Hi, one of the big home-appliance brands wants us to build the egg-shaped robot vacuum cleaner that it will sell under its own name, 30,000 a year. They weigh us against other suppliers every year, so don't tie us to a bought part that only one firm makes. It's for flats and houses with hard floors, rugs, hair and pets. The body can be 420 mm long and 410 wide at most, soft brushes not counted, and it must get under furniture with a 115 mm gap. Keep it under 4 kg. The rating plate will say 14.8 V and 24 W, and it has to run an hour on a charge. It should drive at 0.2 m/s or better, climb 14 mm door sills, hold half a litre of dirt and sweep wider than its own body, along the skirting.

It must not fall down stairs, forwards or backwards, and should notice furniture that it touches. People will shove it aside with a foot, and that mustn't hurt it. Reckon on an hour a day for three years. Owners empty it without turning it over, clean the main brush without tools, and change the battery with a household screwdriver. It has to pass IEC 60335-2-2. The brand's dock and remote exist already. The dock gives 24 V, 1 A through two sprung contacts, 119 mm apart and 70 mm behind the robot's nose, which press up at 12 mm above the floor; seen from in front, the left one is plus. It guides the robot in with 38 kHz infrared beams. The remote must work from any direction, and the adapter's 5.5 x 2.1 mm plug should also fit straight into the robot.

We're an ordinary small-appliance maker: assembly and test lines, a toolroom and plastics presses. The usual firms round us do castings, machining, sheet metal, forgings, springs, rubber, extrusions, boards, foam and labels.

The designer's answer:

Left and right are as seen from in front; lengths are in mm.

**What the sill, the hour and the foot ask**

1. **Load cases.** At 4 kg the robot weighs 39 N. The sill is the hard case: a wheel of 33 radius turns about a 14 mm edge on a lever of √(33² − 19²) = 27. With half the weight on each wheel that takes 19.6 × 0.027 = 0.53 N m. An hour a day for three years is about 1,100 hours.

**Fitting it all into an egg**

2. **Bin in the middle, lifted out upward.** The roller lies across the front, the bin between the wheels, and fan and battery in the tail. A drawer at the tail would also hold half a litre, but its dirt would have to travel about 130 from the roller's tunnel; here the duct is about 30 long. The drawer would also push battery and fan forward over the axle, where they no longer take weight off the caster. The body comes to 380 x 369 x 102.

3. **Two sprung wheels and a caster.** The floor pan is 12 above the floor. Once the wheels have come down beyond a 14 mm sill, the pan lies on it and would leave fixed wheels in the air. Each wheel therefore hangs on a 52 mm arm that drops 20.5. Its spring has 78,500 × 0.8⁴ / (8 × 6.2³ × 42) = 0.40 N/mm. Stretched by 29 it pulls about 12 N, or 12 × 35.5 / 52 = 8 N at the wheel. At full drop 15 of stretch is left, and about 4 N at the wheel. In normal running the arm rests on its upper stop.

4. **Ballast behind the axle.** A steel plate under the battery weighs 4,650 mm² × 5 × 0.00785 = 183 g. It loads the drive wheels with 1.7 times its own weight and so takes 0.7 times its weight off the caster, which has to mount sills first.

**Wheels that a foot can turn**

5. **Spur gears, 63:1.** A single-start worm of that ratio would lock, and its teeth would take every shove. Four spur stages can be turned from the wheel. At 70 rpm a 66 mm tyre runs at 0.24 m/s.

6. **Torque.** The drive is rated at 0.15 N m and peaks at 0.6, against the 0.53 needed. The motor gives 12 V / 545 rad/s = 0.022 N m per ampere. At the 0.7 A limit that is 0.022 × 0.7 × 63 = 0.97 N m before losses.

7. **The last stage is 6 wide.** At the peak a tooth takes 0.6 / 0.0147 = 41 N, and its root 41 / (6 × 0.7 × 0.32) = 30 MPa. At the other stages' width of 3 it would be 60, too much for nylon under repeated load. A stall at 0.97 N m would put 49 on it, so the current limit must come down until the wheel gets 0.6. The steel axle runs in two bronze bushes. With 40 N on one wheel the nearer takes 76 N, or 76 / (5 × 5) = 3 MPa.

**Dirt from the skirting to the bin**

8. **Side brushes.** No roller inside the body reaches the skirting. Two brushes of 83 reach, 249 apart, sweep 415. Their inner edge lies 41.5 from the centre line, well inside the roller's tufts, which end at 93. The arms are soft, so that they fold at a sill.

9. **Roller.** It is 44 across and turns at 1,250 rpm, driven 6.25:1 by a motor above it. Two latches free the guard; the roller then slides 5 off its hexagon.

10. **Fan.** A 54 mm impeller at 13,000 rpm has a tip speed of 37 m/s, ideally 1.2 × 37² = 1.6 kPa. I count on 1 kPa, to be tested. The motor is brushless, because it runs fastest of all the motors and would wear out its brushes first.

11. **Seals that soon come free.** The bin's front and rear lean by 4 degrees. The 3 mm gaskets are squeezed by 1, and come free after 14 of lift.

**Seeing stairs, furniture and the dock**

12. **Five cliff sensors.** The one in the nose is 46 ahead of the trailing caster's contact, which gives 0.19 s at full speed; just after reversing it is 25, or 0.1 s. Two lie 80 behind the axle for reversing, and one in each flank.

13. **Bumper.** It moves 4 and trips its switch after 1.5 ± 0.8. The last 1.7 may pass in 7 ms, so a full-speed knock still reaches the stops. Seven infrared obstacle sensors let the robot slow down first.

14. **One receiver for all directions.** It looks up into a mirror cone under a dome. Several receivers round the rim would each need a window and a lead. Two more in the nose, parted by a septum, compare the dock's beams.

**Power and wiring**

15. **Battery.** Four 18650 cells give 14.8 × 2.2 = 32.6 Wh, or 81 minutes at 24 W. The pack has its own protection and thermistor; its live lead passes a rocker switch and a 5 A fuse.

16. **Leads.** Those from the rear and the wheels run in combs and grips between the bin's bay and the wheel housings, outside the air path, with slack at the arms. Sockets differ by series or size, so that supplies, motors and signals can't be swapped.

**How the pieces are made at 30,000 a year**

- Shells, bin, guard, wheel cases: moulded ABS, mostly 1.6 to 3.5 thick with 0.5 to 1 degree of draft. Windows and dome: moulded PC.
- Gears: moulded acetal and nylon, greased; the intermediate ones turn on steel pins. The wheel trains alternate the two. In the brush drives the first mesh is acetal on acetal, at the lowest torque.
- Scroll and impeller: glass-filled nylon, for stiffness.
- Axles, caster stem and roller pins: cold-headed steel. Charging plates and ballast: stamped.
- Roller core: sawn from extruded rod and drilled, since a solid 17 mm moulding would sink and its radial holes would need many slides.
- Gaskets and labels: die-cut. Scraper: extruded rubber.
- Bought: motors in the common 370, 385 and 500 sizes, fan motor, pack, microswitches, rocker switch, jack, bushes, pins and 81 tapping screws in three diameters.

**Order of assembly**

1. Build the gear drives as closed units, and the fan in its open scroll.
2. Fit plates, cliff sensors, caster and ballast to the base.
3. Screw in side drives, brush unit, wheel modules with their housings and springs, then the fan and its cover.
4. Add bumper, switches and main board.
5. Lower on the frame with its sensors and harness; fit battery, key board, bin, top panel and lid.
6. Clip in roller and guard, and screw on the side brushes.

For service, the lid opens on the bin, the main switch, the battery cover's two screws and the top panel's four.

**Check against the brief**

- Body 420 x 410, gap 115: met, 380 x 369 x 102.
- Under 4 kg: met, 3.29 kg.
- One hour at 14.8 V and 24 W: met with a new pack, 81 minutes; the mean draw is to be measured.
- 0.2 m/s: met, 0.24.
- Half a litre: met in volume, 147 × 75 × 58 = 0.64 litre ahead of the filter; how full it gets before dirt blocks the inlet flap is to be tested. Lying level, half a litre would be 500,000 / (147 × 75) = 45 deep, above the inlet's top at 25. Unless the air packs it against the filter, the inlet must be raised, and the main switch over its duct moved.
- Sweeps wider than the body: met, 415.
- 14 mm sill: to be tested. The wheels' torque and travel suffice, but the caster's axis is only 9 high, so the nose has to slide up first, and the tyres must grip a square edge. Friction alone would have to be 27 / 19 = 1.4, so the lugs must hook on, and be deepened if they slip.
- Stairs, touch, foot: to be tested. The robot must stop within the 25 of point 12, and the bumper's two guide posts still need a sum for a foot's shove.
- Three years: to be tested, above all the brushed motors of the wheels and brushes, which run for all 1,100 hours; their makers must first confirm a longer brush life. The pack will probably need changing within that time.
- Main brush without tools: met, two latches and no screws.
- Rugs and pet hair: pick-up to be tested.
- Emptying and battery change: to be tested, as both need the lid to pop open; see its spring below.
- Dock contacts and adapter plug: met in position and size, with plates 119 apart, 70 behind the nose and 12.1 up, the left one plus, and a 5.5 x 2.1 jack; homing and remote are to be tested.
- IEC 60335-2-2: to be tested. The ABS beside live connections needs a glow-wire grade, still to be chosen.
- Second sources: still to be secured for the motors. All have a flat on the shaft, and the fan's also has a groove and a built-in driver.

Still open: the wheel drives have no shaft seals, so hair can reach the bushes. Each axle needs a felt washer, for which hub and case, now 1 mm apart, must make room. The load left on the caster must be weighed on the first build. The lid's leaf spring just fills the gap under the shut lid at its 20 degree bend, so it needs a larger free bend to pop the lid, to be set on samples.

design.py (build123d, millimetres) builds the pieces and their assembly, and ends with product, the parts list, where each made piece names the folder of its shop programs. Its other words: bodies: what moves as one, the first standing still; joins: how the copies of a body hold; joints: a tree, each at 0 in the pose drawn; stops: copies that meet at the end of a range; couples: gears, screws, belts and cables; followers: pushed along until they touch; rolls: how it runs on the floor; springs: their two ends; cables: drawn only; order: each copy with the way it comes from, and how far; show: about six seconds of the product at work; along: threaded on before the wire is fixed; bends: pressed aside as the other moves; limbs: a latch, tab or flap that bends as part of its piece; yearly: how many are made in a year; spec: the ratings, loads, sizes and flows of such a product; drives: what moves each axis. Part 1 of 4:

FILE: design.py
"""Egg-shaped robot vacuum cleaner. It stands on its wheels, with the nose toward -y."""

import math
from functools import cache

from build123d import *


SIDES = (1, -1)
WALL, SKIN, THIN, DRAFT, SLIGHT = 3, 3.5, 2, 1, 0.6  # SKIN: top panel and lid

# Outline: tangent arcs (radius, heading at its end); the tail's arc closes it on the centre line
NOSE = -213
EGG = ((225, 30), (144, 99), (245, 149))
UNDER, RIM = 12, 36  # ground clearance and top of the base
BILGE = ((90, 17), (20, 71))  # bevel of the lower edge: radius, angle
DECK, TOP, HEIGHT = 78.5, 91, 102  # deck and top
CROWN = ((35, 30), (6, 58))  # roll of the top panel's edge
FRAME_SHIFT, PANEL_SHIFT = 1.5, 4.5  # frame and panel stand out at the tail
FLOOR, CEILING, LINING = UNDER + WALL, DECK - WALL, TOP - SKIN

# Tapping screws ST2.9, ST2.2 and ST1.9: pilot, clearance, boss
PILOT, CLEAR, BOSS = 2.3, 3.3, 7
SMALL_PILOT, SMALL_CLEAR, SMALL_BOSS = 1.7, 2.6, 5
TINY_PILOT, TINY_BOSS = 1.5, 4.4
PCB = 1.6

# Underside
CLIFFS = (((0, -193), 0, 16), ((157.5, -56.5), -90, 14.5), ((-157.5, -56.5), -90, 14.5), ((110, 78), 129, 16), ((-110, 78), 51, 16))  # place, heading, height of the window
CLIFF_WINDOW, CLIFF_CUP, CLIFF_HIGH, CLIFF_SCREW = (23.4, 8.4), (28, 12.4), 11, 17.5
CLIFF_EYE, CLIFF_WALL, LENS_HIGH, WEDGE = 6.5, 1.6, 4.4, 32  # each wedge turns its beam by 20 degrees, so that the two cross on the floor
PLATE_AT, PLATE_SIZE, PLATE_T, PLATE_TAB, PLATE_SEAT = (59.5, -151.3), (39.4, 25), 0.4, 6, 12.5
PLATE_EDGE, PLATE_RELIEF = PLATE_SIZE[1] / 2 - 0.5, 0.8
PLUG_AT, PLUG_D, PLUG_BORE, PLUG_WELL = (137.5, -61.5), 9.6, 7.4, 46
BAY_X, BAY_FRONT, BAY_REAR = 115, -114.5, -51  # opening for the main brush
LATCH_X, LATCH_WIDE, LATCH_LEDGE, LATCH_RECESS, LATCH_CATCH = 75.5, 15.4, -43.3, -38.7, 18
LATCH_BARB = 1.1  # how far each latch's barb reaches over its ledge
HOOK_X, HOOK_WIDE = 45, 14  # the guard's front hooks
GUARD_Z, GUARD_OPEN, GUARD_END, BAR_PITCH, BAR_WIDE = 8, (-109.8, -72.2), 107, 45, 3
SCRAPER_Y, SCRAPER_T, SCRAPER_X, SCRAPER_TOP, SCRAPER_BARB = -67.8, 1.8, 112.5, 13, 0.3
GATE_PANEL, GATE_D = (-24.5, 24.5, -42.5, -12.5), 16
LABEL_RECESS, LABEL_LONG, RECESS = (-20, 20, 79, 136.5), 20, 0.5
STICKER_AT, STICKER, BLEND = (44.5, -27.5), (13.5, 9.5), 1.5  # BLEND: rounds the pads and the cliff sensors' cups
WHEEL_OPENING = ((95, -34, 6), (146.3, -34, 17), (146.3, 16, 40), (140, 39.5, 13), (95, 39.5, 9))
FLAT_CORNER = (-112, -85, 42, 71.5, 9)  # stands out of the bevel on the left
MOP_SEAT, MOP_SLOT = ((96, -15), (96, 23), (88, 17, 3), (88, -9, 3)), (89, 91.5, -3, 9.5)

# Caster
CASTER_AT, CASTER_WELL, CASTER_ROOF, CASTER_TOP = (0, -157), 49.5, 29, 42
CARRIER_D, TRAIL, ROLLER_D, ROLLER_END, ROLLER_LONG = 46.5, 10.5, 18, 15, 22.5
ROLLER_PIN, ROLLER_PIN_LONG = 2.5, 30
STEM_D, STEM_SEAT, STEM_GRIP, MAGNET = 5, 4.5, 11.5, (4, 10, 5)  # the magnet's bore, outside and length
HALL_AT, HALL_Z = (-8, -143), 34.6

# Gears: teeth, module, shift
BACKLASH, FACE, STACK, LEVEL = 0.16, 3, 6.6, 2.2  # LEVEL: where the gears begin, from the motor's face
WHEEL_PINION, FIRST_WHEEL = (14, 0.5, 0.3), (28, 0.5, -0.3)
PINION_6, SECOND_WHEEL = (12, 0.6, 0.3), (36, 0.6, -0.3)
PINION_7, THIRD_WHEEL, OUTPUT_WHEEL = (12, 0.7, 0.3), (36, 0.7, -0.3), (42, 0.7, -0.3)
IDLER_WHEEL, BRUSH_WHEEL = (30, 0.7, -0.3), (25, 0.7, 0.3)
AXLE_FACE = 6  # the wheels' last stage: 41 N on a tooth at the peak of 0.6 N m, 30 MPa at its root
PIN_D, PIN_LONG, LONG_PIN, PIN_FLOOR, TIGHT, SNUG = 2, 10, 14, 0.6, 0.04, 0.03
CASE_WALL, CASE_SPLIT, CASE_DEEP, CASE_BOSS, MOTOR_ROOM, SPIGOT = 1.6, 5.5, 11, 7, 11.4, (4.6, 1)
# Motors: can diameter, length, boss diameter, boss height, shaft diameter, shaft length, screws from the axis, terminals' length
WHEEL_MOTOR, SIDE_MOTOR = (24.4, 30.8, 6.4, 1.6, 2, 8, 8.5, 3), (32, 19.5, 6.4, 1.6, 2, 8, 8.5, 3)
BRUSH_MOTOR, FAN_MOTOR = (27.7, 37.8, 10, 2, 2.3, 12, 8, 5), (36, 20, 10, 2, 3, 16, 8.5, 0)
MOTOR_SCREW, MOTOR_SEAT, SHAFT_FLAT, ENCODER = 2.5, 1.4, 0.35, 8  # the flat lies so many diameters from the axis
WHEEL_MOTOR_TURN, SIDE_MOTOR_TURN, BRUSH_MOTOR_TURN = 35, 90, 55

# Drive wheels
WHEEL_X, WHEEL_D, TYRE_WIDE, HUB_D, STRETCH, BARS, LUG_PITCH = 112, 66, 24, 54, 1.2, 18, 9
AXLE_Y, PIVOT, CASE_X, DROP = -2.5, (49.5, 34), 126, 20.5
AXLE_D, AXLE_END, AXLE_HEX, BUSH_D, BUSH_LONG = 5, 4.6, 6, 9, 5
MUDGUARD, MUDGUARD_SPAN, BULGE_D, BULGE_TOP, BULGE_CAP = 36.1, (-15, 100), 26, 17.5, (11, 0.8)
JOURNAL_D, JOURNAL_X, TRUNNION_D = 27.4, (104, 107), 8
HOOD = ((92, -37.5, 4), (149.5, -37.5, 14), (149.5, 17), (145.7, 34), (140.7, 43), (140.7, 63), (138.5, 66.3), (92, 66.3, 4))
HOOD_TOP, HOOD_SCREWS = 63, (((87.3, 27), 0), ((152.5, 22.5), 193), ((118, -42.3), 90))
HORN, HORN_WIDE, HORN_EYE, SPRING_X, ANCHOR_Y = 35.5, 7, 2, 134.3, -27  # HORN_EYE: its thickness where the spring's hook of 5.4 goes round it
FLAG_FACE, FLAG_T, FLAG_WIDE, FLAG_ROOT, FLAG_NOSE, FLAG_NOSE_D, FLAG_GIVE = 4, 1.2, 7, 15, (4.3, 33), 3, 1.5  # a spring finger that works the drop switch
WHEEL_SPRING = (7, 0.8, 42, 44)  # outside, wire, coils, free length

# Side brushes
SIDE_AT, SIDE_BOSS_Z, SIDE_HUB_D, ARM_REACH, TUFT_REACH, ARM_Z = (124.5, -134.5), 10.5, 25.6, 24.5, 83, 4.8
ARM_ANGLES, ARM_WIDE, ARM_HIGH, ARM_ROOT, HUB_DOME, HUB_Z = (-25, -53), 6.4, 5.4, 7.5, 18, (5, 8, 10, 12.8)  # heights of the hub's dome, its disc and its neck
RAKE, TUFT_ROOT = 12, (3.4, 7.5)  # the arms point down, so that a free tuft would end 8 under the floor
SIDE_HEADING, SIDE_TOP, SIDE_SHAFT, SIDE_HEX, SIDE_NECK, SIDE_SEAT, SIDE_SINK, FELT_D = 30, 33, 8, 6, 9.6, 8.4, 3.3, 16

# Main brush
BRUSH_AT, BRUSH_R, CORE_D, CORE_ENDS = (-91, 22), 22, 17, (-103, 106.5)
TUFT_D, TUFT_PITCH, TUFT_DEEP, TUFT_END, WAVE = 2.4, 5.2, 5, 95, 30  # WAVE: degrees to either side
CORE_BORES = (9.9, 6), (8.9, 7.2)  # drills for the bush and for the hexagon: diameter, depth
BRUSH_MOTOR_AT, BRUSH_CASE_X, BRUSH_HEX, BRUSH_JOURNAL, BRUSH_ENGAGE = (-97, 61), 112, 8.8, 11, 4.8
BRUSH_PIN, BRUSH_PIN_LONG = 5.96, 12  # runs in a bush of 6
TUNNEL_R, CAP_D, CAP_END, DUCT = 23, 21, -109.5, (-45, 45, 29, 44)
HOUSING_SCREWS, HOUSING_SEAT = ((92, -122.5), (58, -46)), 22

# Bumper
BUMPER_SHIFT, BUMPER_OUT, BUMPER_WALL, BUMPER_LIP, BUMPER_LOW, BUMPER_END, BUMPER_RAKE = -2, 6, 3, 0.7, 24, -101, 12
BUMPER_NOTCH = (12, 1.2, 0.8)  # in the middle of the lower lip
BUMP, EAR_AT, EAR_X, EAR_END, EAR_TOP = 4, (46, -190), (20, 57), -184, 39.9
FEELER_Y, FEELER_ROOT, FEELER_NOSE_D = (-181.6, -179), 53.5, 4  # a spring finger on each ear works its bump switch
PEG_AT, PEG_SEAT, PEG_WALL, BUMPER_SPRING = (105, 44), -190, -176, (5.6, 0.4, 10, 23)
PANE_X, PANE_Z, PANE_T, EYE_Z = 160, (51, 71), 1.5, 62
SENSOR_HEADINGS, SENSOR_INSET, FLANK_INSET, SENSOR_Z, SENSOR_PIN = (25, -25, 48, -48, 90, -90), 16, 23.5, 66, 7
SENSOR_EYE, SHADE_REACH, SHADE_TONGUE, FLANK_PANE = 6, 17.5, 1.2, (20, 6)
DOCK_X, DOCK_EYE, DOCK_EYE_Z, DOCK_VIEW = 17.5, 3.9, 58, (-11, 29.5)  # the middle sensor's screw, and its two receivers for the dock's beams

# Subminiature lever switch, 13 x 6: its lever rests 7.8 above the holes, switches at 6.4 +-0.8 and bottoms at 5.8; the fingers take the travel beyond that
SWITCH_PITCH, SWITCH_T, SWITCH_HINGE, SWITCH_FREE, SWITCH_STOP, SWITCH_TIP = 6.5, 5.8, (-5.4, 5.3), 7.8, 5.8, 5.2
LEVER_LONG, LEVER_T, LEVER_REST, LEVER_TRAVEL = 10.8, 0.3, 12.5, 10.5
BUMP_SWITCH_Z = 35.2

# Main switch: a rocker switch in the deck under the lid
MAINS_AT, MAINS_PANEL = (-25, -51.5), 1.5
ROCKER_L = 21  # rim length, in front of the panel
ROCKER_W = 15  # rim width
ROCKER_RIM = 2  # rim thickness
ROCKER_CUT_L = 19.2  # cut-out length
ROCKER_CUT_W = 13  # cut-out width
ROCKER_PANEL_MIN = 0.8  # thinnest panel
ROCKER_PANEL_MAX = 2.5  # thickest panel
ROCKER_DEPTH = 12.5  # body depth behind the panel's front, without the tabs
ROCKER_TILT = 10  # tilt of the rocker to either side
ROCKER_TAB_W = 4.8  # width of the push-on tabs
ROCKER_TAB_L = 7.5  # length of the tabs
ROCKER_TABS = [[0, 0], [7, 0]]  # tabs' places, x and y

# Bin
BIN_X, BIN_Y, BIN_Z, BIN_LEAN = 76, (-40, 60), (17, 78), 4
OUTLET, FILTER_Y, FILTER_X, SEAL_GAP, SEAL_T, SEAL_WIDE = (13, 67, 62, 71), (39, 50), 72.9, 1.1, 1.6, 6
FLAP_Z, FLAP_X, KEEPER = 49, 48, (90, 6)
HANDLE_AT, HANDLE_X, HANDLE_LONG, HANDLE_LEG, HANDLE_BAR, HANDLE_OPEN = (12, 83.3), 60.4, 37, 4.2, 10.5, 185
TAB_WIDE, TAB_LONG, CATCH_Z, CATCH_OUT, CATCH_WIDE, CATCH_PITCH = 44, 21, 61, 1.1, 10, 28  # the cover's two spring tabs, each over two catches
BIN_GUIDES = ((-24, 44), (-62, 62), (-55, -15))  # ribs in the bay: at its ends, front and rear
GASKET_T, GASKET_GAP, GASKET_LAND = 3, 2, 3.5

# Fan
FAN_AT, FAN_FLOOR, FAN_RIM, FAN_DUCT_TOP, IMPELLER_D, BLADES, EYE_D = (44, 102), 38, 56, 74, 54, 9, 28
IMPELLER_HUB, CLIP = (7, 14), (2.3, 6, 0.6)  # from the flat's shoulder to the groove; E-clip DIN 6799
SCROLL, SCROLL_TONGUE, SCROLL_EXIT = (30, 38), 130, 32
FAN_MOUNTS, FAN_SCREWS = ((87, 77), (10, 69), (35, 141)), ((75, 80.5), (11, 79), (50, 136), (3, 125))
GROMMET = (6, 1.5, 4, 9)  # hole, panel, bore, flange
EXHAUST_X, EXHAUST_INSET, EXHAUST_SEAL = (14, 48), 4.6, 2  # the passage from the scroll to the grille
SHROUD, SHROUD_LONG, VENT_SPAN = (22.2, 24), 11, 40  # leads air from four vents along the motor's can

# Frame, battery and boards
FRAME_SCREWS = ((66, -193), (-66, -193), (152, -112), (-152, -112), (89, 108), (-45, 135))
FRAME_FRONT, SKIRT_Z, JACK_Z, GRILLE_X, GRILLE_Z, GRILLE_WIDE = -118, 51, 52, (17, 23.5, 30, 36.5, 43), (40.5, 55.5), 4.5
PACK_AT, PACK_SIZE, PACK_Z, PACK_SCREWS = (-37.3, 88.3), (68, 37.4), 38.5, ((-76.5, 74), (2, 100))
PACK_PLUG_AT, PACK_PLUG, PACK_COVER = (-78, 88.3), (8, 10, 25), ((-85, 67, 3), (7, 67, 3), (7, 109.5, 3), (-70, 109.5, 3), (-85, 97, 3))
PACK_BAY, HARNESS_HOLE = (14.6, 20), (17, 11)  # room for fingers at the plug; the hole passes both of the harness's plugs
ALLEY_X, COMB_Y, COMB_Z, GRIP_Y = 87.3, (-28, -10, 16), (50, 66.5), (-19, 40)  # the leads' way beside the bin: combs on the base, grips under the deck
BALLAST, BALLAST_Z, BALLAST_T, BALLAST_SCREWS = ((-88, 64, 4), (-4, 64, 4), (-4, 124, 4), (-62, 124, 4), (-88, 98, 4)), 24, 5, ((-72, 78), (-18, 106))
BOARD = ((-85, -115), (-85, -160), (-62, -182), (62, -182), (85, -160), (85, -115))
BOARD_Z, BOARD_SCREWS, BOARD_RESTS = 58, ((61, -173), (-61, -173), (72, -122), (-72, -122)), ((0, -178), (0, -124))
# The main board's sockets: place, heading of the row, pins, JST series. Supplies, motors and signals each have series or sizes of their own, which don't fit the others
PITCHES = {"XH": 2.5, "EH": 2.5, "PH": 2, "ZH": 1.5}
PLUGS = {"battery": ((-33, -121.5), 0, 5, "XH"), "jack": ((-20.7, -121.5), 0, 2, "XH"), "plates": ((18, -176), 0, 2, "XH"), "fan": ((23, -120), 0, 4, "PH"), "main brush": ((34, -120), 0, 2, "EH"),
         "keys": ((0, -137), 0, 7, "PH"), "caster": ((0, -120), 0, 4, "ZH"), "cliff 1": ((-18, -176), 0, 3, "PH"), "obstacle 1": ((0, -172), 0, 6, "ZH"),
         **{name: ((s * x, y), *socket) for k, (hand, s) in enumerate(zip(("right", "left"), SIDES)) for name, x, y, *socket in (
             (f"{hand} wheel", 57, -120, 0, 6, "PH"), (f"{hand} drop", 45, -120, 0, 2, "ZH"), (f"{hand} bump", 28, -176, 0, 2, "ZH"), (f"{hand} side brush", 76.5, -159.5, 0, 2, "PH"),
             (f"cliff {2 + k}", 80, -130, 90, 3, "PH"), (f"cliff {4 + k}", 11.5, -120, 0, 3, "PH"),
             (f"obstacle {2 + k}", 66, -162, 0, 3, "ZH"), (f"obstacle {4 + k}", 80, -150, 90, 3, "ZH"), (f"obstacle {6 + k}", 80, -140, 90, 3, "ZH"))}}
CLIFF_PLUG, SENSOR_PLUG, DOCK_PLUG, HALL_PLUG, KEY_PLUG = (0, 0), (-8.5, -1), (-12, -1), (8, 0), (0, -151)
KEY_LOOP = (36, -155, -137)  # x, front and rear of the slack in the key board's lead, which lets the board be plugged in before it is laid down
KEY_BOARD, KEY_BOARD_Z, KEY_SCREWS = (-30, 30, -184, -96), 81.5, ((24, -170), (-24, -170), (24, -112), (-24, -112))
DECK_WINDOW = ((84, -116.5, 3), (84, -166, 3), (14, -166, 2), (14, -178, 3))  # right half; the main board's plugs are reached through it

# Top
DOME_AT, DOME_D, KEY_AT, KEY_D, LAMP_Y, LAMP_PITCH, LAMP_D = (0, -174), 22, (0, -128), 24, -106, 7, 3
KEY_PAD = (16, 8.5)
MIRROR_R, MIRROR_APEX, RECEIVER_Z, MIRROR_PEG = 7, 92, 86.5, (3, 95.5)  # the cone in the dome has its focus in the receiver
LID_X, LID_FRONT, LID_INSET, LID_GAP, LID_ROLL, LID_STUB, LID_OPEN = 100, -70, 22, 0.6, 4.7, 5.4, 95
LID_LEAD_IN = 1  # chamfer on the latch's eye, which pushes the button's tongue aside as the lid shuts
HEEL_X, HEEL_LONG, HEEL_KNEE, HEEL_SLOT = (89.8, 99.1), 22, (-16, -7.3), (89.4, 99.6)  # the lid's heels, from its hinge
PANEL_SCREWS, PANEL_EAR, PANEL_PEG, PANEL_RIBS = ((95, -36), (95, 66)), 2.5, (104, -156), ((42, 84), (-85, -20, 12, 40))
BUTTON_X, BUTTON_Z, BUTTON_FRONT, BUTTON_WALL, BUTTON_POST, PUSH = 11, (81.7, 84.2), 124, 112.3, (147, 151), 3
BUTTON_SPRING, LID_RESTS = (4.7, 0.4, 8, 16), ((32, 124), (-32, 126))
LEAF_AT, LEAF_T, LEAF_WIDE, LEAF_HEEL, LEAF_FOOT, LEAF_ANGLE, LEAF_R = (89, 5), 0.4, 8, 5, 7, 20, 2


def polar(r, angle, about=(0, 0)):
    return about[0] + r * math.cos(math.radians(angle)), about[1] + r * math.sin(math.radians(angle))


def heading(a, b):
    return math.degrees(math.atan2(b[1] - a[1], b[0] - a[0]))


def slope(angle):
    return math.tan(math.radians(angle))


def pair(*points):
    """Each point and its mirror image across the centre line."""
    return [(s * x, y) for x, y in points for s in SIDES]


def elbow(a, to_a, b, to_b, hand):
    """The point that lies to_a from a and to_b from b."""
    far = math.dist(a, b)
    return polar(to_a, heading(a, b) + hand * math.degrees(math.acos((to_a**2 + far**2 - to_b**2) / (2 * to_a * far))), a)


def centres(pinion, wheel):
    return (pinion[0] + wheel[0]) * pinion[1] / 2


def tip(gear):
    return gear[1] * (gear[0] / 2 + 1 + gear[2])


def egg_arcs():
    """The right half of the outline, from nose to tail: centre, radius, first and last heading."""
    arcs, centre, start, last = [], (0, NOSE), 0, 0
    for radius, end in (*EGG, (None, 180)):
        radius = radius or last + centre[0] / math.sin(math.radians(start))
        centre = polar(last - radius, start - 90, centre)
        arcs.append((centre, radius, start, end))
        start, last = end, radius
    return arcs


def on_egg(angle, inset=0, shift=0):
    """The point of the outline whose normal has this heading from the nose."""
    centre, radius, *_ = next(arc for arc in egg_arcs() if abs(angle) <= arc[3])
    x, y = polar(radius - inset, abs(angle) - 90, centre)
    return math.copysign(x, angle), y + shift


def bin_front(z):
    return BIN_Y[0] + (BIN_Z[1] - z) * slope(BIN_LEAN)


def bin_rear(z):
    return BIN_Y[1] - (BIN_Z[1] - z) * slope(BIN_LEAN)


# Gear trains, each seen from its gear side with the motor at the origin
WHEEL_STAGES = ((WHEEL_PINION, FIRST_WHEEL), (PINION_6, SECOND_WHEEL), (PINION_7, THIRD_WHEEL), (PINION_7, OUTPUT_WHEEL))
SIDE_STAGES = WHEEL_STAGES[1:]
BRUSH_STAGES = ((PINION_6, SECOND_WHEEL), (PINION_7, IDLER_WHEEL), (IDLER_WHEEL, BRUSH_WHEEL))
AXLE = (AXLE_Y - PIVOT[0], WHEEL_D / 2 - PIVOT[1])
WHEEL_AXES = [(0, 0), polar(centres(*WHEEL_STAGES[0]), 125)]
WHEEL_AXES.append(polar(centres(*WHEEL_STAGES[1]), 166, WHEEL_AXES[1]))
WHEEL_AXES += [elbow(WHEEL_AXES[2], centres(*WHEEL_STAGES[2]), AXLE, centres(*WHEEL_STAGES[3]), -1), AXLE]
WHEEL_CASE_SCREWS = (polar(20, 164, AXLE), polar(20, -85, AXLE), (-22.5, -3.5))
SIDE_AXES = [(sum(centres(*stage) for stage in SIDE_STAGES[:k]), 0) for k in range(4)]
SIDE_CASE_SCREWS = ((SIDE_AXES[1][0], 15.3), (SIDE_AXES[1][0], -15.3), (SIDE_AXES[3][0] + 19.3, 0))
BRUSH_OUT = (BRUSH_AT[0] - BRUSH_MOTOR_AT[0], BRUSH_AT[1] - BRUSH_MOTOR_AT[1])
BRUSH_AXES = [(0, 0), polar(centres(*BRUSH_STAGES[0]), -35)]
BRUSH_AXES += [elbow(BRUSH_AXES[1], centres(*BRUSH_STAGES[1]), BRUSH_OUT, centres(*BRUSH_STAGES[2]), -1), BRUSH_OUT]
BRUSH_CASE_SCREWS = ((-12.5, -21), (18, -24.5), (25.7, -2))
SIDE_CLOSER, BRUSH_CLOSER = (38.5, 15.8), (-11.5, -10)  # screws that keep these drives shut until they are mounted
WHEEL_SEAT, CASE_SEAT = CASE_SPLIT + 2.5, CASE_SPLIT + 3.1  # where the case screws' heads bear
AXLE_STACK = STACK - FACE + AXLE_FACE

ARM = math.hypot(*AXLE)
SWING = math.degrees(math.asin((DROP - AXLE[1]) / ARM) - math.asin(-AXLE[1] / ARM))
HUMP = WHEEL_D / 2 + MUDGUARD  # the arm's upper stop
FLAG_REACH = polar(math.hypot(*FLAG_NOSE), heading((0, 0), FLAG_NOSE) + SWING, PIVOT)[0] - FLAG_NOSE_D / 2  # unbent, with the wheel fully dropped
DROP_SWITCH_AT = (CASE_X + CASE_WALL - FLAG_WIDE / 2 - SWITCH_TIP, FLAG_REACH + FLAG_GIVE - SWITCH_STOP)
FEELER_NOSE = (EAR_X[0] + FEELER_NOSE_D / 2, FEELER_Y[1])
BUMP_SWITCH_AT = (FEELER_NOSE[0] + SWITCH_TIP - 0.6, FEELER_NOSE[1] + FEELER_NOSE_D / 2 + SWITCH_FREE + 0.1)  # it switches after 1.5 of the bumper's travel
(DROP_PIN, DROP_SCREW), (BUMP_PIN, BUMP_SCREW) = ([(x - s * SWITCH_PITCH / 2, y) for s in SIDES] for x, y in (DROP_SWITCH_AT, BUMP_SWITCH_AT))
SIDE_MOTOR_AT = polar(-SIDE_AXES[3][0], SIDE_HEADING, SIDE_AT)
SIDE_SCREWS = pair(*[polar(math.hypot(*p), SIDE_HEADING + heading((0, 0), p), SIDE_MOTOR_AT) for p in SIDE_CASE_SCREWS])
CLIFF_SCREWS = [(*polar(CLIFF_SCREW, angle, at), z + CLIFF_HIGH) for at, angle, z in CLIFFS]
SENSORS = [((DOCK_X, on_egg(0, SENSOR_INSET, FRAME_SHIFT)[1]), 0), *[(on_egg(angle, FLANK_INSET if abs(angle) == 90 else SENSOR_INSET, FRAME_SHIFT), angle) for angle in SENSOR_HEADINGS]]
FLANK = on_egg(90, (EYE_Z - RIM) * slope(DRAFT), FRAME_SHIFT)
JACK_Y = on_egg(180, (JACK_Z - RIM) * slope(DRAFT), FRAME_SHIFT)[1]
TAIL = on_egg(180, 0, PANEL_SHIFT)[1]
LID_HINGE, LID_REAR = (LID_FRONT + LID_GAP + LID_ROLL, TOP - LID_ROLL), TAIL - LID_INSET - LID_GAP
LID_STOP = polar(math.hypot(*HEEL_KNEE), heading((0, 0), HEEL_KNEE) + LID_OPEN, LID_HINGE)[0]
FLAP_AT = (bin_front(FLAP_Z) + THIN + 1.7, FLAP_Z)
LAMPS = [((k - 2.5) * LAMP_PITCH, LAMP_Y) for k in range(6)]
TUFT_X = [x for window in range(-2, 3) for k in range(8) if abs(x := window * BAR_PITCH + (k - 3.5) * TUFT_PITCH) < TUFT_END]
BIN_RIM = BIN_Z[1] - SEAL_GAP
CATCHES = [HANDLE_AT[0] + s * CATCH_PITCH / 2 for s in SIDES]
ALONG_X = Plane.YZ  # sketches in (y, z)
ALONG_Y = Plane.XZ  # sketches in (x, z); heights run toward -y


# Sketches


def rect(x0, x1, y0, y1, r=0):
    with BuildSketch() as plan:
        with Locations(((x0 + x1) / 2, (y0 + y1) / 2)):
            Rectangle(abs(x1 - x0), abs(y1 - y0))
        if r:
            fillet(plan.vertices(), r)
    return plan.sketch


def around(at, long, wide, r=0):
    return rect(at[0] - long / 2, at[0] + long / 2, at[1] - wide / 2, at[1] + wide / 2, r)


def oval(long, wide, at=(0, 0), angle=0):
    with BuildSketch() as plan:
        with Locations(at):
            SlotOverall(long, wide, rotation=angle)
    return plan.sketch


def link(a, b, wide):
    return oval(math.dist(a, b) + wide, wide, ((a[0] + b[0]) / 2, (a[1] + b[1]) / 2), heading(a, b))


def hexagon(flats):
    with BuildSketch() as plan:
        RegularPolygon(flats / 2, 6, major_radius=False)
    return plan.sketch


def outline(*corners, inset=0):
    """A polygon; a corner's third number is its radius."""
    with BuildSketch() as plan:
        Polygon(*[c[:2] for c in corners], align=None)
        for x, y, r in (c for c in corners if len(c) > 2):
            fillet(plan.vertices().sort_by_distance((x, y, 0))[0], r)
        if inset:
            offset(amount=-inset, kind=Kind.INTERSECTION)
    return plan.sketch


def sector(inner, outer, start, end, about=(0, 0)):
    with BuildSketch() as plan:
        with BuildLine():
            for r in (inner, outer):
                CenterArc(about, r, start, end - start)
            for angle in (start, end):
                Line(polar(inner, angle, about), polar(outer, angle, about))
        make_face()
    return plan.sketch


def egg(inset=0, shift=0):
    with BuildSketch() as plan:
        with BuildLine():
            for s in SIDES:
                for *_, start, end in egg_arcs():
                    ThreePointArc(*[on_egg(s * a, inset, shift) for a in (start, (start + end) / 2, end)])
        make_face()
    return plan.sketch


def teeth(gear):
    """An involute spur gear of 20 degrees with fully rounded roots, and a tooth on +x."""
    count, module, shift = gear
    pressure = math.radians(20)
    pitch, top = module * count / 2, tip(gear)
    base, root = pitch * math.cos(pressure), top - 2.25 * module
    half = (module * (math.pi / 2 + 2 * shift * math.tan(pressure)) - BACKLASH / 2) / (2 * pitch) + math.tan(pressure) - pressure
    low = max(base, root + module / 2)
    flank = [(r, math.degrees(half - math.tan(a := math.acos(base / r)) + a)) for r in (low, (low + top) / 2, top)]
    edges = []
    for k in range(count):
        up, down = ([polar(r, k * 360 / count + way * a) for r, a in flank] for way in (-1, 1))
        gap = down[0], polar(root, (k + 0.5) * 360 / count), polar(low, (k + 1) * 360 / count - flank[0][1])
        edges += [Edge.make_three_point_arc(*up), Edge.make_line(up[2], down[2]), Edge.make_three_point_arc(*down[::-1]), Edge.make_three_point_arc(*gap)]
    return Face(Wire(edges))


# Features


def prism(sketch, z0, z1, draft=DRAFT, on=Plane.XY):
    """Solids that have the sketch's size at z0 and narrow toward z1 by the draft."""
    solids = [Solid.extrude(face.moved(Pos(0, 0, z0)), (0, 0, z1 - z0)) for face in sketch.faces()]
    if draft:
        neutral = Plane((0, 0, z0), z_dir=(0, 0, math.copysign(1, z1 - z0)))
        solids = [s.draft([f for f in s.faces() if abs(f.normal_at().Z) < 0.5], neutral, draft) for s in solids]
    return [s.moved(on.location) for s in solids]


def rounds(d, z0, z1, *at, draft=DRAFT, on=Plane.XY):
    """Round solids of diameter d at z0 that narrow toward z1 by the draft."""
    long, way = abs(z1 - z0), (0, 0, math.copysign(1, z1 - z0))
    planes = [Plane((*p, z0), x_dir=(1, 0, 0), z_dir=way) for p in at or [(0, 0)]]
    solids = [Solid.make_cone(d / 2, d / 2 - long * slope(draft), long, p) if draft else Solid.make_cylinder(d / 2, long, p) for p in planes]
    return [s.moved(on.location) for s in solids]


def turned(*profile, at=(0, 0)):
    """A profile of (radius, z), revolved about an upright axis."""
    return [Solid.revolve(outline(*profile).face().moved(Plane.XZ.location), 360, Axis.Z).moved(Pos(*at))]


def lofted(low, z0, high, z1):
    return [Solid.make_loft([low.wire().moved(Pos(0, 0, z0)), high.wire().moved(Pos(0, 0, z1))], ruled=True)]


def blended(solids, end):
    """With the edges of the lowest (0) or the highest (-1) face rounded."""
    return [s.fillet(BLEND, s.faces().sort_by(Axis.Z)[end].edges()) for s in solids]


def both(solids):
    return [*solids, *[s.mirror(Plane.YZ) for s in solids]]


def ring_of(solids, count, start=0):
    return [s.moved(Rot(0, 0, start + k * 360 / count)) for k in range(count) for s in solids]


def within(solids, *limits):
    return [part for s in solids for limit in limits for part in (s & limit).solids()]


def less(solids, *cutters):
    return [part for s in solids for part in (s - list(cutters)).solids()]


def pad(*args, **words):
    add(prism(*args, **words))


def pocket(*args, **words):
    add(prism(*args, **words), mode=Mode.SUBTRACT)


def boss(*args, **words):
    add(rounds(*args, **words))


def hole(*args, draft=0, **words):
    add(rounds(*args, draft=draft, **words), mode=Mode.SUBTRACT)


def remove(solids):
    add(solids, mode=Mode.SUBTRACT)


def pilots(d, top, bottom, *at):
    """Cored, tapering pilot holes with a lead-in; they have their size 4 below the mouth."""
    way = math.copysign(1, bottom - top)
    wall = [(d / 2 + (4 - abs(z - top)) * slope(SLIGHT), z) for z in (top + 0.5 * way, bottom)]
    return [s for p in at or [(0, 0)] for s in turned((0, top - way), (d / 2 + 0.4, top - way), (d / 2 + 0.4, top), *wall, (0, bottom), at=p)]


def press_seat(d, top, bottom, land, at=(0, 0), tight=TIGHT):
    """A seat that grips a part of diameter d by a straight land at its bottom, behind a tapering lead-in."""
    way, r = math.copysign(1, bottom - top), (d - tight) / 2
    return turned((0, top - way), (r + 0.15, top - way), (r + 0.15, top), (r, bottom - way * land), (r, bottom), (0, bottom), at=at)


def seat(d, at, z_end, x0, x1, on=ALONG_X):
    """A U-shaped seat of diameter d about the point at, open toward z_end."""
    way = math.copysign(1, z_end - at[1])
    flare = abs(z_end - at[1]) * slope(2)
    with BuildSketch() as plan:
        with BuildLine():
            ends = [polar(d / 2, a * way, at) for a in (182, 270, 358)]
            ThreePointArc(*ends)
            Polyline(ends[0], (at[0] - d / 2 - flare, z_end), (at[0] + d / 2 + flare, z_end), ends[2])
        make_face()
    return prism(plan.sketch, x0, x1, 0, on)


def swept(section, shift=0, last=180):
    """A section, drawn with x outward from the outline, carried round each arc of both sides."""
    return [(item.moved(Pos(radius) * Plane.XZ.location).moved(Pos(centre[0] * s, centre[1] + shift) * Rot(0, 0, (start if s > 0 else -min(end, last)) - 90)),
             min(end, last) - start, Axis((centre[0] * s, centre[1] + shift, 0), (0, 0, 1)))
            for centre, radius, start, end in egg_arcs() if start < last for s in SIDES for item in section]


def dish(flat, rim, arcs, wall, past, shift=0):
    """An egg that is flat at one height and rolls out through arcs to the outline at another."""
    way, out, up, turn, runs = math.copysign(1, rim - flat), 0, 0, -90, []
    for radius, angle in arcs:
        centre = polar(-radius, turn, (out, up))
        runs.append([polar(radius - wall, turn + angle * k / 2, centre) for k in range(3)])
        turn += angle
        out, up = polar(radius, turn, centre)
    high = abs(rim - flat)
    runs.append([runs[-1][2], (runs[-1][2][0] + (high + past - runs[-1][2][1]) * slope(-turn), high + past)])
    runs = [[(u - out - (high - up) * slope(-turn), flat + way * h) for u, h in run] for run in runs]
    section = [Edge.make_three_point_arc(*run) for run in runs[:-1]] + [Edge.make_line(*runs[-1])]
    caps = [egg(-u, shift).face().moved(Pos(0, 0, z)) for u, z in (runs[0][0], runs[-1][1])]
    return Solid(Shell([*[Face.revolve(*way) for way in swept(section, shift)], *caps])).fix()


@cache
def hull(wall=0, past=0):
    return dish(UNDER, RIM, BILGE, wall, past)


@cache
def crown(wall=0, past=0):
    return dish(TOP, DECK, CROWN, wall, past, PANEL_SHIFT)


def front_band(section):
    first, *rest = [Solid.revolve(*way) for way in swept(section.faces(), BUMPER_SHIFT, 80)]
    return first.fuse(*rest).solids()


def bin_block(wide, long, z0, z1):
    """The bin's tapered body, grown by so much at its ends and at front and rear."""
    plans = [rect(-(x := BIN_X + wide - (BIN_Z[1] - z) * slope(DRAFT)), x, bin_front(z) - long, bin_rear(z) + long, 5 + long) for z in (z0, z1)]
    return lofted(plans[0], z0, plans[1], z1)


# Shells


def switch_pin(at, z):
    """Locates a microswitch by one of its holes; a screw takes the other."""
    return rounds(1.9, z - 1, z + 3, at, draft=0)


def base_inside():
    """All that stands on the base's floor."""
    root = UNDER + 1
    up = lambda d, top, *at: rounds(d, top, root, *at, draft=-0.5)
    wall = lambda plan, top: prism(plan, top, root, -0.5)
    coaming = less(wall(outline(*HOOD), PIVOT[1]), *prism(outline(*HOOD, inset=THIN), PIVOT[1] + 1, root - 1, 0.5),
                   *prism(outline((85, 36), (135, 36), (135, 57), (150, 57), (150, 75), (85, 75)), PIVOT[1] + 1, root - 1),
                   *seat(TRUNNION_D + 0.3, PIVOT, PIVOT[1] + 1, 136, 144))
    cradle = less(wall(rect(*JOURNAL_X, 40, 66), PIVOT[1]), *seat(JOURNAL_D + 0.4, PIVOT, PIVOT[1] + 1, 100, 110))
    abutment = less(wall(rect(PEG_AT[0] - 6, PEG_AT[0] + 6, PEG_WALL, PEG_WALL + THIN), PEG_AT[1] + 5), *seat(4.6, PEG_AT, PEG_AT[1] + 6, -PEG_WALL + 1, -PEG_WALL - 4, ALONG_Y))
    webs = [s for at, angle in HOOD_SCREWS for s in wall(link(at, polar(3.2, angle, at), 4.2), PIVOT[1])]
    combs = [s for y in COMB_Y for x0, x1, wide, top in ((-3.3, -1.7, 5, COMB_Z[1]), (-2.5, 3.9, 1.4, COMB_Z[0]), (-2.5, 5.4, 2.2, PIVOT[1] - 0.5))
             for s in wall(rect(ALLEY_X + x0, ALLEY_X + x1, y - wide / 2, y + wide / 2), top)]
    right = [*coaming, *cradle, *abutment, *webs, *combs, *up(BOSS, PIVOT[1], *[at for at, _ in HOOD_SCREWS]), *up(BOSS, HOUSING_SEAT, *HOUSING_SCREWS),
             *rounds(PLUG_BORE + 2 * THIN + 0.6, root, PLUG_WELL, PLUG_AT, draft=0.5), *up(8.6, RIM + 0.2, EAR_AT), *rounds(6, RIM, EAR_TOP, EAR_AT, draft=0.5),
             *wall(around(BUMP_SWITCH_AT, 12, 3), BUMP_SWITCH_Z), *wall(rect(EAR_AT[0] - 0.8, EAR_AT[0] + 0.8, EAR_AT[1] + 3, EAR_AT[1] + 15), BUMP_SWITCH_Z - 1),
             *up(TINY_BOSS, BUMP_SWITCH_Z, BUMP_SCREW),
             *wall(rect(LATCH_X - 9.7, LATCH_X + 9.7, BAY_REAR - 1, LATCH_RECESS + THIN), LATCH_CATCH),
             *[s for x in (20, 58) for s in wall(rect(x, x + 1.5, -32, 58), BIN_Z[0])]]
    cliffs = [s for at, angle, z in CLIFFS for s in prism(oval(CLIFF_CUP[0] + 2, CLIFF_CUP[1] + 2, at, angle), z + WALL, root, -40)]
    return [*both(right), *cliffs, *[s for x, y, z in CLIFF_SCREWS for s in up(SMALL_BOSS, z, (x, y))],
            *[s for y in (-30, 12, 55) for s in wall(rect(-80, 80, y, y + 1.5), BIN_Z[0] - 0.5)],
            *rounds(CASTER_WELL + 2 * WALL, root, CASTER_ROOF + WALL, CASTER_AT), *rounds(10, CASTER_ROOF, CASTER_TOP, CASTER_AT),
            *[s for angle in (0, 180, 270) for s in prism(link(polar(4, angle, CASTER_AT), polar(24, angle, CASTER_AT), THIN), CASTER_ROOF + 1, CASTER_TOP - 3, 0.5)],
            *rounds(SMALL_BOSS, HALL_Z, CASTER_ROOF, HALL_AT, draft=-0.5), *up(BOSS, RIM, *FRAME_SCREWS), *up(BOSS, BALLAST_Z, *BALLAST_SCREWS),
            *wall(rect(-60, -58.5, 96, 118), BALLAST_Z), *wall(rect(-30, -28.5, 66, 88), BALLAST_Z),
            *up(SMALL_BOSS + 0.6, SIDE_TOP - CASE_DEEP, *SIDE_SCREWS), *up(5.6, BOARD_Z, *BOARD_SCREWS), *up(3.4, BOARD_Z, *BOARD_RESTS),
            *up(6.4, FAN_FLOOR - GROMMET[1], *FAN_MOUNTS), *rounds(GROMMET[2], FAN_FLOOR - 2, FAN_FLOOR + 2.7, *FAN_MOUNTS, draft=0.5)]


def wheel_openings():
    return both(prism(outline(*WHEEL_OPENING), UNDER - 1, 22, 0.5))


def brush_opening():
    sides = [(BAY_X, BAY_FRONT, 1), (BAY_X, BAY_REAR, 5), (LATCH_X + LATCH_WIDE / 2, BAY_REAR), (LATCH_X + LATCH_WIDE / 2, LATCH_LEDGE),
             (LATCH_X - LATCH_WIDE / 2, LATCH_LEDGE), (LATCH_X - LATCH_WIDE / 2, BAY_REAR)]
    return outline(*sides, *[(-c[0], *c[1:]) for c in sides[::-1]])


@cache
def make_base():
    with BuildPart() as base:
        add(hull())
        # Bosses behind the side brushes, and pads over the roller's ends
        add(both(turned((0, SIDE_BOSS_Z), (17.4, SIDE_BOSS_Z, 2), (19.8, 17.5), (0, 17.5), at=SIDE_AT)))
        add(both(blended(lofted(rect(100, 131.5, -111, -68.5, 6), GUARD_Z, rect(97, 135, -114, -55.5, 11), UNDER + 2), 0)))
        pad(rect(*FLAT_CORNER), UNDER, FLOOR + 1, -25)
        remove([hull(WALL, 1)])
        remove(both(turned((0, SIDE_BOSS_Z + WALL), (15.6, SIDE_BOSS_Z + WALL), (18, 20), (0, 20), at=SIDE_AT)))
        # At the roller's idle end a rim crosses the pad's hollow, under the brush housing's end wall, and keeps the dirt out of the chassis
        rim = prism(rect(-BAY_X - THIN, -BAY_X + 1, BAY_FRONT, BAY_REAR), FLOOR, GUARD_Z, -DRAFT)
        remove(less(both(lofted(rect(102, 129.5, -109, -70, 5), GUARD_Z + 2.1, rect(100, 132.5, -111.5, -59, 8), FLOOR + 1)), *rim))
        add(within(base_inside(), hull(WALL / 2, 40)))
        add(both(switch_pin(BUMP_PIN, BUMP_SWITCH_Z)))
        # Openings
        pocket(brush_opening(), 21, GUARD_Z - 1, 0.5)
        remove([*wheel_openings(), *both(prism(outline(*HOOD, inset=-0.3), PIVOT[1], RIM + 1, 0))])
        remove(both([*prism(rect(LATCH_X - 7.4, LATCH_X + 7.4, LATCH_LEDGE - 2, LATCH_RECESS, 1.5), UNDER - 1, LATCH_CATCH - THIN, 2),
                     *prism(outline(*MOP_SEAT), UNDER - 0.2, UNDER + 0.8, 35), *prism(rect(*MOP_SLOT), UNDER - 1, FLOOR + 1, 0),
                     *rounds(SIDE_NECK + 1, SIDE_BOSS_Z - 1, FLOOR, SIDE_AT, draft=0)]))
        for at, angle, z in CLIFFS:
            remove([*blended(prism(oval(*CLIFF_CUP, at, angle), z, UNDER - 1, -40), -1), *prism(oval(*CLIFF_WINDOW, at, angle), z - 1, z + WALL + 1, 0),
                    *prism(oval(CLIFF_WINDOW[0] + 2, CLIFF_WINDOW[1] + 2, at, angle), z + WALL, z + WALL + 3, -DRAFT)])
        remove([*rounds(CASTER_WELL, UNDER - 0.1, CASTER_ROOF, CASTER_AT), *rounds(STEM_D + 0.45, CASTER_ROOF - 1, CASTER_TOP + 1, CASTER_AT, draft=0.5)])
        remove(both(turned((0, UNDER - 1), (PLUG_D / 2 + 0.1, UNDER - 1), (PLUG_D / 2 + 0.1, UNDER + 1), (PLUG_BORE / 2, UNDER + 1), (PLUG_BORE / 2, UNDER + 4),
                           (PLUG_BORE / 2 - 0.3, PLUG_WELL - WALL), (CLEAR / 2, PLUG_WELL - WALL), (CLEAR / 2, PLUG_WELL + 1), (0, PLUG_WELL + 1), at=PLUG_AT)))
        # Seats of the charging plates, with slots for their tabs
        remove(both([*prism(around(PLATE_AT, PLATE_SIZE[0] + 0.4, PLATE_SIZE[1] + 0.4), UNDER - 1, PLATE_SEAT, 0),
                     *[s for way in SIDES for s in prism(around((PLATE_AT[0], PLATE_AT[1] + way * (PLATE_SIZE[1] / 2 - 0.6)), PLATE_TAB + 0.6, 1.6), UNDER, FLOOR + 1, 0)]]))
        # Shallow panels round the gate's dimple and for the label
        remove([*prism(rect(*GATE_PANEL, 0.5), UNDER - 1, UNDER + RECESS, 0), *prism(rect(*LABEL_RECESS, 3), UNDER - 1, UNDER + RECESS, 0),
                *rounds(GATE_D, UNDER, UNDER + 1.1, (0, sum(GATE_PANEL[2:]) / 2), draft=30)])
        # Pilot holes
        to_floor = [*pilots(PILOT, RIM, UNDER, *FRAME_SCREWS), *pilots(PILOT, PIVOT[1], UNDER, *pair(*[at for at, _ in HOOD_SCREWS])), *pilots(PILOT, HOUSING_SEAT, UNDER, *pair(*HOUSING_SCREWS)),
                    *pilots(PILOT, BALLAST_Z, UNDER, *BALLAST_SCREWS), *pilots(PILOT, EAR_TOP, UNDER, *pair(EAR_AT))]
        remove([*within(to_floor, hull(WALL - 0.4, 40)), *pilots(SMALL_PILOT, SIDE_TOP - CASE_DEEP, 16.2, *SIDE_SCREWS),
                *pilots(PILOT, BOARD_Z, BOARD_Z - 24, *BOARD_SCREWS), *pilots(SMALL_PILOT, FAN_FLOOR + 2.7, 24, *FAN_MOUNTS),
                *pilots(SMALL_PILOT, HALL_Z, CASTER_ROOF - 1, HALL_AT), *pilots(TINY_PILOT, BUMP_SWITCH_Z, BUMP_SWITCH_Z - 9, *pair(BUMP_SCREW)),
                *[s for x, y, z in CLIFF_SCREWS for s in pilots(SMALL_PILOT, z, z - 8, (x, y))]])
    return base.part


def frame_notches():
    """The gap for the bumper's guides with the five sensors' notches, and the gaps in the bin's bay for the two ducts. A mullion parts the dock's two receivers."""
    views = [*[(angle, -11, 11) for angle in SENSOR_HEADINGS[:4]], (0, DOCK_VIEW[0], -0.6), (0, 0.6, DOCK_VIEW[1])]
    eyes = [s.moved(Pos(*on_egg(angle, 1, FRAME_SHIFT)) * Rot(0, 0, angle)) for angle, *ends in views for s in prism(rect(*ends, -6, 6), SKIRT_Z - 1, EYE_Z + 5, 3)]
    front = prism(rect(-260, 260, -300, FRAME_FRONT), RIM - 1, SKIRT_Z, 3)[0].fuse(*eyes).solids()
    return front, [*prism(rect(DUCT[0] - 5, DUCT[1] + 5, BIN_Y[0] - 8, BIN_Y[0] + 8), 20, DUCT[3] + 5),
                   *prism(rect(OUTLET[0] - 7, OUTLET[1] + 6, BIN_Y[1] - 8, BIN_Y[1] + 5), 20, CEILING - 0.1)]


def frame_ports():
    """At the tail the exhaust's grille on the right, the shell's vents on the left, and the jack; a sensor's window in the right flank."""
    tail = [s for x in GRILLE_X for way in SIDES for s in prism(oval(GRILLE_Z[1] - GRILLE_Z[0], GRILLE_WIDE, (way * x, sum(GRILLE_Z) / 2), 90), -143, -220, 0, ALONG_Y)]
    return [*tail, *rounds(8.2, -150, -220, (0, JACK_Z), draft=0, on=ALONG_Y)], prism(oval(*FLANK_PANE, (FLANK[1], EYE_Z)), FLANK[0] - 4, 250, 0, ALONG_X)


def bay_room():
    """The bin's bay, less the ribs that guide the bin."""
    ends, front, rear = BIN_GUIDES
    plans = [*[around((s * BIN_X, y), 16, 1.4) for y in ends for s in SIDES], *[around((x, BIN_Y[0]), 1.4, 16) for x in front], *[around((x, BIN_Y[1]), 1.4, 16) for x in rear]]
    ribs = less([s for plan in plans for s in prism(plan, CEILING, 21, -0.5)], *bin_block(0.25, 0.25, 19, DECK + 2))
    return less(bin_block(4.6, GASKET_GAP, 20, DECK + 1), *ribs)


def pack_well(wall, top):
    """For the battery, with a bay at its left end for its plug."""
    plans = around(PACK_AT, PACK_SIZE[0] + 1 + 2 * wall, PACK_SIZE[1] + 1 + 2 * wall, 1 + wall), around((PACK_PLUG_AT[0] + 3, PACK_PLUG_AT[1]), PACK_BAY[0] + 2 * wall, PACK_BAY[1] + 2 * wall, 3 + wall)
    return [s for plan in plans for s in prism(plan, PACK_Z - wall, top, -DRAFT)]


def harness_way():
    """A keyhole in the well's floor: the plugs pass its wide end, which the pack then covers, and the leads are slid along its neck."""
    x, y = PACK_PLUG_AT
    return [s for plan in (around((x + 6, y), 17, 5, 2), around((x + 19, y), *HARNESS_HOLE, 1)) for s in prism(plan, PACK_Z + 1, PACK_Z - 3, 0)]

@cache
def make_frame():
    """Black side wall and deck, with the bays for bin and battery."""
    front, ducts = frame_notches()
    tail, flank = frame_ports()
    y, axis = LID_HINGE
    sensor_pins = [polar(SENSOR_PIN, angle, at) for at, angle in SENSORS]
    with BuildPart() as frame:
        pad(egg(0, FRAME_SHIFT), RIM, DECK)
        pocket(egg(WALL - slope(DRAFT), FRAME_SHIFT), RIM - 1, CEILING)
        remove(front)
        add(less(bin_block(4.6 + THIN, GASKET_GAP + THIN, 21, CEILING + 1), *ducts))
        add(pack_well(THIN, CEILING + 1))
        # Wells and bosses under the deck
        add([*rounds(10.4, RIM - 1.5, CEILING + 1, *FRAME_SCREWS, draft=-0.7), *rounds(BOSS, PLUG_WELL, CEILING + 1, *pair(PLUG_AT), draft=-0.5),
             *rounds(SMALL_BOSS, SENSOR_Z, CEILING + 1, *[at for at, _ in SENSORS], draft=-0.5), *rounds(3.4, SENSOR_Z, CEILING + 1, *sensor_pins, draft=-0.5),
             *rounds(1.9, SENSOR_Z - 2, SENSOR_Z + 1, *sensor_pins, draft=0), *rounds(BOSS - 1, 70, CEILING + 1, *PACK_SCREWS, *pair(*PANEL_SCREWS), draft=-0.5),
             *rounds(SMALL_BOSS, 71.5, CEILING + 1, LEAF_AT, draft=-0.5)])
        # The septum between the dock's receivers, and the grips that hold the leads of battery and jack while the frame is put on
        pad(rect(-0.5, 0.5, SENSORS[0][0][1] - 13.5, SENSORS[0][0][1] - SENSOR_BOARD[3] - 0.4), SKIRT_Z, CEILING + 1, -SLIGHT)
        add([s for at in GRIP_Y for way in SIDES for s in prism(around((way * 2.05 - ALLEY_X, at), 1.4, 6), COMB_Z[1] + 0.5, CEILING + 1, -SLIGHT)])
        # The wall that stops the lid's heels, with its two ribs
        stop = [rect(HEEL_SLOT[0], LID_X + 2, LID_STOP - 0.04, LID_STOP + WALL), link((PANEL_SCREWS[0][0], LID_STOP + 1.5), PANEL_SCREWS[0], THIN), rect(LID_X, LID_X + 2.6, y - 15, y + 33)]
        add(both([s for plan, low in zip(stop, (axis - HEEL_LONG, 70, axis - HEEL_LONG)) for s in prism(plan, CEILING + 1, low, SLIGHT)]))
        # On the deck: the key board's bosses, the lid's cradles and rests, the button's stop and spring wall
        cradle = prism(rect(LID_X, LID_X + WALL, y - 10, y + 10), LINING - 0.2, DECK - 1, -DRAFT)
        spring_wall = prism(rect(-4, 4, BUTTON_WALL - THIN, BUTTON_WALL), BUTTON_Z[1] + 2, DECK - 1, -0.5)
        add([*rounds(SMALL_BOSS, KEY_BOARD_Z, DECK - 1, *KEY_SCREWS, draft=-0.5), *rounds(3.4, LINING - 0.1, DECK - 1, *LID_RESTS, draft=-0.5),
             *both(less(cradle, *seat(LID_STUB + 0.3, LID_HINGE, TOP, LID_X - 1, LID_X + 7))), *prism(rect(-2, 2, *BUTTON_POST), BUTTON_Z[1], DECK - 1, -0.5),
             *less(spring_wall, *prism(rect(-1.7, 1.7, BUTTON_WALL - 4, BUTTON_WALL + 2), TOP, BUTTON_Z[0] - 0.2)),
             *[s for way in SIDES for s in prism(around((LEAF_AT[0] + way * (LEAF_WIDE / 2 + 1), LEAF_AT[1]), 1.5, 9), DECK - 1, DECK + 1.2)]])
        remove(bay_room())
        remove(pack_well(0, DECK + 1))
        remove([*rounds(6.6, RIM + WALL, DECK + 1, *FRAME_SCREWS, draft=-0.7), *rounds(BOSS + 0.4, RIM, RIM - 2, *FRAME_SCREWS, draft=-10),
                *rounds(CLEAR, RIM - 1, RIM + 4, *FRAME_SCREWS, draft=0), *pilots(PILOT, PLUG_WELL, PLUG_WELL + 12, *pair(PLUG_AT)),
                *rounds(3.6, PLUG_WELL + 11, DECK + 1, *pair(PLUG_AT), draft=-0.5), *harness_way()])
        pocket(around(MAINS_AT, ROCKER_CUT_L + 5, ROCKER_CUT_W + 1, 1), CEILING - 1, DECK - MAINS_PANEL)
        pocket(around(MAINS_AT, ROCKER_CUT_L, ROCKER_CUT_W), DECK + 1, CEILING, 0)
        remove([*pilots(SMALL_PILOT, SENSOR_Z, CEILING, *[at for at, _ in SENSORS]), *pilots(SMALL_PILOT, KEY_BOARD_Z, CEILING - 1, *KEY_SCREWS),
                *pilots(PILOT, DECK, 68, *PACK_SCREWS, *pair(*PANEL_SCREWS)), *pilots(SMALL_PILOT, DECK, 70, LEAF_AT), *rounds(4.3, DECK + 1, CEILING - 1, *pair(PANEL_PEG), draft=0),
                *prism(outline(*DECK_WINDOW, *[(-c[0], *c[1:]) for c in DECK_WINDOW[::-1]]), DECK + 0.5, CEILING - 1),
                *both(prism(rect(*HEEL_SLOT, y - HEEL_LONG - 0.5, LID_STOP - 0.3), DECK + 1, CEILING - 1, 0))])
        remove([*tail, *both(flank)])
    return frame.part


def lid_plan(grow):
    """The opening in the top panel."""
    with BuildSketch() as plan:
        add(egg(LID_INSET - grow, PANEL_SHIFT))
        add(rect(-LID_X - grow, LID_X + grow, LID_FRONT - grow, 200), mode=Mode.INTERSECT)
    return plan.sketch


def lid_opening():
    return prism(lid_plan(0), DECK - 1, TOP + 1, -0.5)


def panel_notches():
    """For the lid's heels, its stubs and their cradles, and for the release button."""
    hinge = prism(rect(HEEL_SLOT[0] - 0.3, LID_X + 5, LID_FRONT - 6, LID_HINGE[0] + 11), DECK - 1, LINING)[0]
    return [*both(hinge.fuse(*seat(LID_STUB + 0.3, LID_HINGE, DECK, LID_X - 1, LID_X + 4.2)).solids()),
            *prism(rect(-BUTTON_X - 0.4, BUTTON_X + 0.4, LID_REAR - 3, TAIL + 2), DECK - 1, BUTTON_Z[1] + 0.2)]


@cache
def make_top_panel():
    """Glossy top round the lid."""
    with BuildPart() as panel:
        add(crown())
        remove([crown(SKIN, 1)])
        pad(lid_plan(THIN), TOP - 1.5, DECK)
        ribs = [*[rect(x - 0.7, x + 0.7, -220, LID_FRONT - 1) for x in PANEL_RIBS[0]], *[rect(LID_X + 1, 190, y - 0.7, y + 0.7) for y in PANEL_RIBS[1]]]
        add(both(within([s for rib in ribs for s in prism(rib, DECK, TOP, -0.5)], crown(WALL / 2))))
        remove(lid_opening())
        # Ears for four screws under the lid, and two pegs that locate the nose
        add(both([s for x, y in PANEL_SCREWS for s in prism(outline((x - 4.5, y - 4.5, 4), (LID_X + 0.8, y - 6), (LID_X + 0.8, y + 6), (x - 4.5, y + 4.5, 4)), DECK, DECK + PANEL_EAR, 0)]))
        hole(CLEAR, DECK, DECK + PANEL_EAR, *pair(*PANEL_SCREWS))
        boss(BOSS, TOP - 1, DECK, *pair(PANEL_PEG))
        add([s for at in pair(PANEL_PEG) for s in turned((0, DECK + 1), (2.05, DECK + 1), (2.05, CEILING), (1.7, CEILING - 0.6), (0, CEILING - 0.6), at=at)])
        hole(2, CEILING - 1, LINING, *pair(PANEL_PEG), draft=SLIGHT)
        remove(panel_notches())
        remove([s for d, places in ((DOME_D, [DOME_AT]), (KEY_D, [KEY_AT]), (LAMP_D, LAMPS)) for s in rounds(d + 0.3, LINING - 0.2, TOP + 1, *places)])
    return panel.part


def lid_eye():
    return prism(rect(-3.5, 3.5, BUTTON_Z[0] - 0.1, BUTTON_Z[1] + 0.8), -LID_REAR + 7, -LID_REAR - 60, 0, ALONG_Y)


def lid_heel():
    """A channel that swings down through the deck and ends flat against the stop; a fin leads its load into the lid's edge."""
    (y, axis), (knee, low), top = LID_HINGE, HEEL_KNEE, LINING - 0.2
    toe = low + (HEEL_LONG + knee) * slope(LID_OPEN - 90)
    side = outline((y - HEEL_LONG, top), (y - HEEL_LONG, axis), (y - HEEL_LONG + 0.2, axis + toe), (y + knee, axis + low), (y + 8, axis + low), (y + 37, LINING + 1), (y, LINING + 1), (y - 3, top))
    plan = rect(*HEEL_X, y - 40, y + 40)
    heel = within(prism(side, 0, LID_X, 0, ALONG_X), *prism(plan, axis, TOP, 0), *prism(plan, axis, DECK, SLIGHT))
    fin = prism(outline((y + 15, axis - 2.4), (y + 140, axis + 0.2), (y + 140, top), (y + 15, top)), HEEL_X[1] - 2.7, HEEL_X[1] - 0.2, 0, ALONG_X)
    core = [s for start, high in ((2.5 - HEEL_LONG, axis - 1.5), (-3, LINING)) for s in prism(rect(HEEL_X[0] + WALL, HEEL_X[1] - WALL, y + start, y + 40), DECK, high, SLIGHT)]
    return [*less(heel, *core), *fin]


@cache
def make_lid():
    with BuildPart() as lid:
        pad(lid_plan(-LID_GAP), LID_HINGE[1], TOP)
        roll = outline((LID_FRONT + LID_GAP, TOP - 10), (LID_FRONT + LID_GAP, TOP, LID_ROLL), (200, TOP), (200, TOP - 10))
        add(prism(roll, -LID_X - 1, LID_X + 1, 0, ALONG_X), mode=Mode.INTERSECT)
        pocket(lid_plan(-LID_GAP - WALL - 0.3), LID_HINGE[1] - 1, LINING, 5)
        add(both(rounds(LID_STUB, LID_X - 2, LID_X + 3.6, LID_HINGE, draft=0, on=ALONG_X)))
        add(both(lid_heel()))
        pad(rect(-6, 6, LID_REAR - 2.6, LID_REAR - 0.4), TOP - 2, DECK + 0.8, 0.5)  # the latch's eye
        chamfer(lid.edges(Select.LAST).filter_by(Axis.X).group_by(Axis.Z)[0].sort_by(Axis.Y)[0], LID_LEAD_IN)
        remove(lid_eye())
        add([s for x in (-45, 0, 45) for s in prism(rect(x - 0.7, x + 0.7, LID_FRONT + 2, 105), TOP - 2, LINING - 1.5)])
    return lid.part


@cache
def make_button():
    """Slides forward and draws its tongue out of the lid's eye."""
    low, high = BUTTON_Z
    nose = LID_REAR - 0.5
    with BuildPart() as button:
        pad(rect(-BUTTON_X, BUTTON_X, BUTTON_FRONT, TAIL, 2), DECK + 0.05, high)
        pocket(rect(-BUTTON_X + THIN, BUTTON_X - THIN, BUTTON_FRONT + THIN, TAIL - THIN, 1), DECK - 1, low)
        pad(rect(-1.3, 1.3, BUTTON_WALL - 1.3, BUTTON_FRONT + 1), low, high, 0)
        pocket(rect(-6.5, 6.5, nose - 3.5, LID_REAR + PUSH + 0.6), high + 1, low - 1, 0)
        pad(outline((nose - 4, low), (nose, low), (nose, low + 0.6), (nose - 2.2, high), (nose - 4, high)), -3.2, 3.2, 0, ALONG_X)
        pocket(rect(-2.3, 2.3, BUTTON_POST[0] - 0.03, BUTTON_POST[1] + PUSH + 0.03), high + 1, low - 1, 0)
    return button.part
